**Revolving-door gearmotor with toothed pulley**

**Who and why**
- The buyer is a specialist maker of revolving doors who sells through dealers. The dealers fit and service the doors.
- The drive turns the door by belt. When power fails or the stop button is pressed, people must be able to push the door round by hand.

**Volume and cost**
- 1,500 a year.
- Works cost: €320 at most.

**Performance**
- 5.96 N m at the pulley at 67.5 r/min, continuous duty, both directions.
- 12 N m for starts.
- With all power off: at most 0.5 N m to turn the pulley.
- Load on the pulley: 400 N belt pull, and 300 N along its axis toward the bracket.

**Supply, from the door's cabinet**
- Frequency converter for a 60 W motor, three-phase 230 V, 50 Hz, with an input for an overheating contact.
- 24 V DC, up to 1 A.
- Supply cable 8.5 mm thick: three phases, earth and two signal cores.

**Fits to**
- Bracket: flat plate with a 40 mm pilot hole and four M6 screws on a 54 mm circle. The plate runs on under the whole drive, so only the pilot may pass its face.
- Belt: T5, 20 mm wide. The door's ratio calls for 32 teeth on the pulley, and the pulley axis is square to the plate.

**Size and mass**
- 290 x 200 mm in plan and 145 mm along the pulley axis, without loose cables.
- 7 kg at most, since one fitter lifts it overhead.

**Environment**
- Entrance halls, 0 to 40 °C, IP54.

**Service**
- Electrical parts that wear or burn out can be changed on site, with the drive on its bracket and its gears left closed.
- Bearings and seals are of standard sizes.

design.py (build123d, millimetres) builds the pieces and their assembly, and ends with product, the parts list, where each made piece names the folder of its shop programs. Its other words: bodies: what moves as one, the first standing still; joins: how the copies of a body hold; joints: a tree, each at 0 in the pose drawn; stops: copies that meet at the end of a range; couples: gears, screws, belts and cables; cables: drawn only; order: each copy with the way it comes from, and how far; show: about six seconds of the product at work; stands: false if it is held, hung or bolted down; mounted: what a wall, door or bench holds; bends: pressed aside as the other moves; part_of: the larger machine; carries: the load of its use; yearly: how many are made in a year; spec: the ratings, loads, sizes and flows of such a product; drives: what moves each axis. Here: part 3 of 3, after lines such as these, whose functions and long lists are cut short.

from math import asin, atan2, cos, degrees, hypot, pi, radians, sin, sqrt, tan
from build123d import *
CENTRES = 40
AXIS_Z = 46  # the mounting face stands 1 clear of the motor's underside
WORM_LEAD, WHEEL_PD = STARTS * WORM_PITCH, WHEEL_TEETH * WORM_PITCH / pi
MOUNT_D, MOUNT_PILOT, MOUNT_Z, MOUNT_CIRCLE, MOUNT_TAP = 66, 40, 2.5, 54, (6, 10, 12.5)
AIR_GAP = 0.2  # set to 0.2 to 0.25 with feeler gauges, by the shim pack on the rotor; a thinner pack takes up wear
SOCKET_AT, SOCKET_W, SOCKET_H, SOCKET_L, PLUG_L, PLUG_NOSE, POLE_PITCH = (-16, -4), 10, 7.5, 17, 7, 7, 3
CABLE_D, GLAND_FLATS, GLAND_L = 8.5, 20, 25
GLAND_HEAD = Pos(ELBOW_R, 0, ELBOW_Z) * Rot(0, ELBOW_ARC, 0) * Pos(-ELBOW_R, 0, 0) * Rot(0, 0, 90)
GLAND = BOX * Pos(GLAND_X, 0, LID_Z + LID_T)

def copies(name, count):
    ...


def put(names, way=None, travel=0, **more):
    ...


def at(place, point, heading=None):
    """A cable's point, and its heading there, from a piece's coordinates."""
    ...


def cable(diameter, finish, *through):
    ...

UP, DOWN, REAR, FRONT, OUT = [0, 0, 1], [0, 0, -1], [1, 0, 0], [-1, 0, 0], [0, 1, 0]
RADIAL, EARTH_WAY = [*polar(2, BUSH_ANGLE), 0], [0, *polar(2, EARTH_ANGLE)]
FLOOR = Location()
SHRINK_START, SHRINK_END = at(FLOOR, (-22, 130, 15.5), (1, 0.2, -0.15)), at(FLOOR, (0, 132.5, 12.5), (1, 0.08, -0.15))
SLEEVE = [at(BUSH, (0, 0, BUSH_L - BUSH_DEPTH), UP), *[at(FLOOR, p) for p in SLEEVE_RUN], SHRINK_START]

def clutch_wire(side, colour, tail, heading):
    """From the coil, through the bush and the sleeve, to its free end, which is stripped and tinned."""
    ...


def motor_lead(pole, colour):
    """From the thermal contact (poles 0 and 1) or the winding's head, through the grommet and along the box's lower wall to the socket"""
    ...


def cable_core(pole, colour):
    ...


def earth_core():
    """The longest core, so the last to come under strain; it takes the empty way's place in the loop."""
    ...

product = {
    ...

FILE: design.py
    # Rails, both switched and fused in the door's control cabinet:
    #   3 x 230 V 50 Hz, 0.37 A (1.2 A at start), from the frequency converter: grey cable, cores 1 to 3 of 0.5 mm2, poles U, V, W of the plug, winding in delta.
    #   24 V DC, 0.83 A, switched on the DC side: black sleeved lead, black and green wire, clutch coil.
    #   Thermal contact, normally closed, in the converter's enable circuit with the door's stop button: cores 4 and 5, poles T1, T2.
    #   Earth: green-yellow core to a ring terminal between serrated washers, on the motor tube's bare spot face. The tube's bare bore holds the stack and both shields;
    #   box and lid are bonded through screws in bare threads, with serrated washers on bare spot faces.
    "cables": [
        cable(CABLE_D, "#868d92 plastic", *[at(GLAND * GLAND_HEAD, (0, 0, z), UP) for z in (0, GLAND_L)], at(FLOOR, (228, 126, AXIS_Z - 1), (0.9, 0.42, -0.1))),
        *[motor_lead(pole, colour) for pole, colour in enumerate(("white", "white", "black", "blue", "red"))],
        *[cable_core(pole, colour) for pole, colour in enumerate(("white", "white", "black", "brown", "grey"))],
        earth_core(),
        *clutch_wire(1, "#1f5a45", [(16.5, 134, 9), (39.5, 128.5, 5), (59.5, 122.5, 2), (74.5, 116.5, 1), (83, 102, 1)], (0.5, -0.85, 0)),
        *clutch_wire(-1, "black", [(13, 135.5, 9), (31.5, 138, 5), (51.5, 134.5, 2), (65, 132, 1), (71, 123, 1)], (0.1, -1, 0)),
        # The sleeve over both wires, and the shrink tube on its end
        cable(4.4, "black plastic", *SLEEVE),
        cable(5.4, "black plastic", SHRINK_START, SHRINK_END),
    ],
    "order": [
        # The wheel's pack is picked from the gauged height of the throat under the upper bearing, and the contact pattern is checked once the worm is in.
        {"group": "gear set", "steps": [
            put("Output shaft-1"), put("Wheel key-1", REAR, 10), put("Worm wheel-1", UP, 105), put("Wheel spacer-1", UP, 90), put("Shim-1", UP, 80),
            put(["Output bearing inner-2", "Output bearing outer-2"], UP, 80), put(["Output bearing inner-1", "Output bearing outer-1"], DOWN, 15)]},
        # The end shim is picked from the depth of the lower bearing under the housing's face and that of the cover's seat.
        {"group": "cover", "steps": [put("Flange cover-1"), put("End shim-1", UP, 25), put("Cover O-ring-1", UP, 10)]},
        {"group": "field", "steps": [put("Field housing-1"), put("Clutch coil-1", UP, 25), put("Lead bush-1", RADIAL, 12), put("Lead clamp-1", RADIAL, 10)]},
        # The front pack is the thickest that lets the circlip in.
        {"group": "front shield", "steps": [
            put("Front shield-1"), put(["Front bearing inner-1", "Front bearing outer-1"], REAR, 20), put("Front shim-1", REAR, 10), put("Bore circlip-1", REAR, 10), put("Tube O-ring-1", REAR, 20)]},
        # The rotor is warmed to 250 deg C and dropped on the bare shaft. The shield follows with its bearing, pressed on the inner ring through the seal's bore.
        {"group": "worm shaft", "steps": [
            put("Motor shaft-1"), put(["Motor rotor-1", "Rotor cage-1"], REAR, 135), put(["Rear bearing inner-1", "Rear bearing outer-1"], REAR, 15),
            put("@front shield", FRONT, 90), put("Shaft circlip-1", FRONT, 75), put("Motor seal-1", FRONT, 70), put("Shield O-ring-1", FRONT, 70),
            put("Worm pin-1", OUT, 20), put("Worm-1", FRONT, 45), put("Worm washer-1", FRONT, 5), put("Worm screw-1", FRONT, 25)]},
        {"group": "stator", "steps": [put("Motor tube-1"), put("Stator pin-1", OUT, 10), put(["Stator-1", "Winding-1", "Thermal contact-1"], FRONT, 125), put(copies("Tie tube", 3), REAR, 145)]},
        {"group": "rear shield", "steps": [put("Rear shield-1"), put("Tube O-ring-2", FRONT, 10)]},
        {"group": "clutch rotor", "steps": [put("Clutch rotor-1"), put("Friction ring-1", UP, 10)]},
        {"group": "armature", "steps": [put("Armature-1"), put("Ring spring-1", UP, 10), put(copies("Rivet", 3), DOWN, 10)]},
        {"group": "pulley", "steps": [
            put("Guide flange-1"), put("Toothed ring-1", DOWN, 10), put(["Pulley bearing inner-2", "Pulley bearing outer-2"], DOWN, 25), put("Bearing spacer-1", DOWN, 20),
            put(["Pulley bearing inner-1", "Pulley bearing outer-1"], DOWN, 10), put("Pulley hub-1", DOWN, 10), put(copies("Ring screw", 6), DOWN, 15),
            put("@armature", DOWN, 12), put(copies("Spring screw", 3), DOWN, 15)]},
        {"group": "lid", "steps": [put("Box lid-1"), put("Cable gland-1", OUT, 15)]},
        put("Gear housing-1"), put("@gear set", DOWN, 125), put("@cover", DOWN, 30), put(copies("Cover screw", 4), DOWN, 25), put("Output seal-1", UP, 65),
        put("@field", UP, 70), put(copies("Field screw", 4), UP, 25),
        put("@worm shaft", REAR, 75, lead=WORM_LEAD, at=[0, CENTRES, AXIS_Z]), put(copies("Face seal", 4), REAR, 12), put(copies("Face screw", 4), REAR, 25),
        put("@stator", REAR, 155), put("Wave washer-1", REAR, 10), put("@rear shield", REAR, 20), put(copies("Tie seal", 3), REAR, 12), put(copies("Tie screw", 3), REAR, 160),
        put("Plug ring-1", FRONT, 10), put("Fill plug-1", FRONT, 15),
        # The air gap is gauged with the pulley seated, and its pack changed to suit; then the top pack is the thickest that lets the circlip in.
        put("Output circlip-1", UP, 60), put("Rotor key-1", REAR, 6, path=[[6, 0, 0], [0, 0, 55]]), put("@clutch rotor", UP, 55), put("Shim-2", UP, 40), put("Gap sleeve-1", UP, 40),
        put("@pulley", UP, 40), put("Shim-3", UP, 10), put("Output circlip-2", UP, 10),
        put("Saddle gasket-1", OUT, 20), put("Terminal box-1", OUT, 20), put(copies("Box washer", 2), OUT, 15), put(copies("Box screw", 2), OUT, 25), put("Grommet-1", OUT, 25),
        # The cable is threaded through the gland and gets its plug and lug on the bench; both are connected with the lid lying beside the box.
        put("Motor socket-1", OUT, 20), put("Socket clip-1", OUT, 20), put("Clip screw-1", OUT, 20), put("Supply plug-1", UP, 8, path=[[0, 0, PLUG_NOSE + 0.3], [0, 20, 0]]),
        put("Earth washer-1", EARTH_WAY, 25), put("Earth lug-1", EARTH_WAY, 25), put("Earth washer-2", EARTH_WAY, 25), put("Earth screw-1", EARTH_WAY, 25),
        put("Lid gasket-1", OUT, 10), put("@lid", OUT, 10), put(copies("Lid washer", 4), OUT, 5), put(copies("Lid screw", 4), OUT, 15),
        put("Rating plate-1", UP, 20), put("Warning label-1", [0, 1, 0.5], 20),
    ],
    "show": [{"move": {"clutch": AIR_GAP}, "seconds": 0.4}, {"move": {"output": 720}, "seconds": 2.4, "steady": True}, {"move": {"output": 360}, "seconds": 1.4},
             {"move": {"clutch": 0}, "seconds": 0.4}, {"move": {"pulley": 360}, "seconds": 1.6}],
    "carries": [{"on": ["Toothed ring-1"], "newtons": 400, "way": [0, -1, 0]}],
    "spec": {"grams": 6350, "volts": 230, "watts": 106, "ip": 54, "mates": [["Flange cover-1", f"PCD {MOUNT_CIRCLE}"]],
             "loads": [{"joint": "output", "newton_metres": 5.96}, {"on": "Toothed ring-1", "newtons": 300, "way": DOWN}]},
}
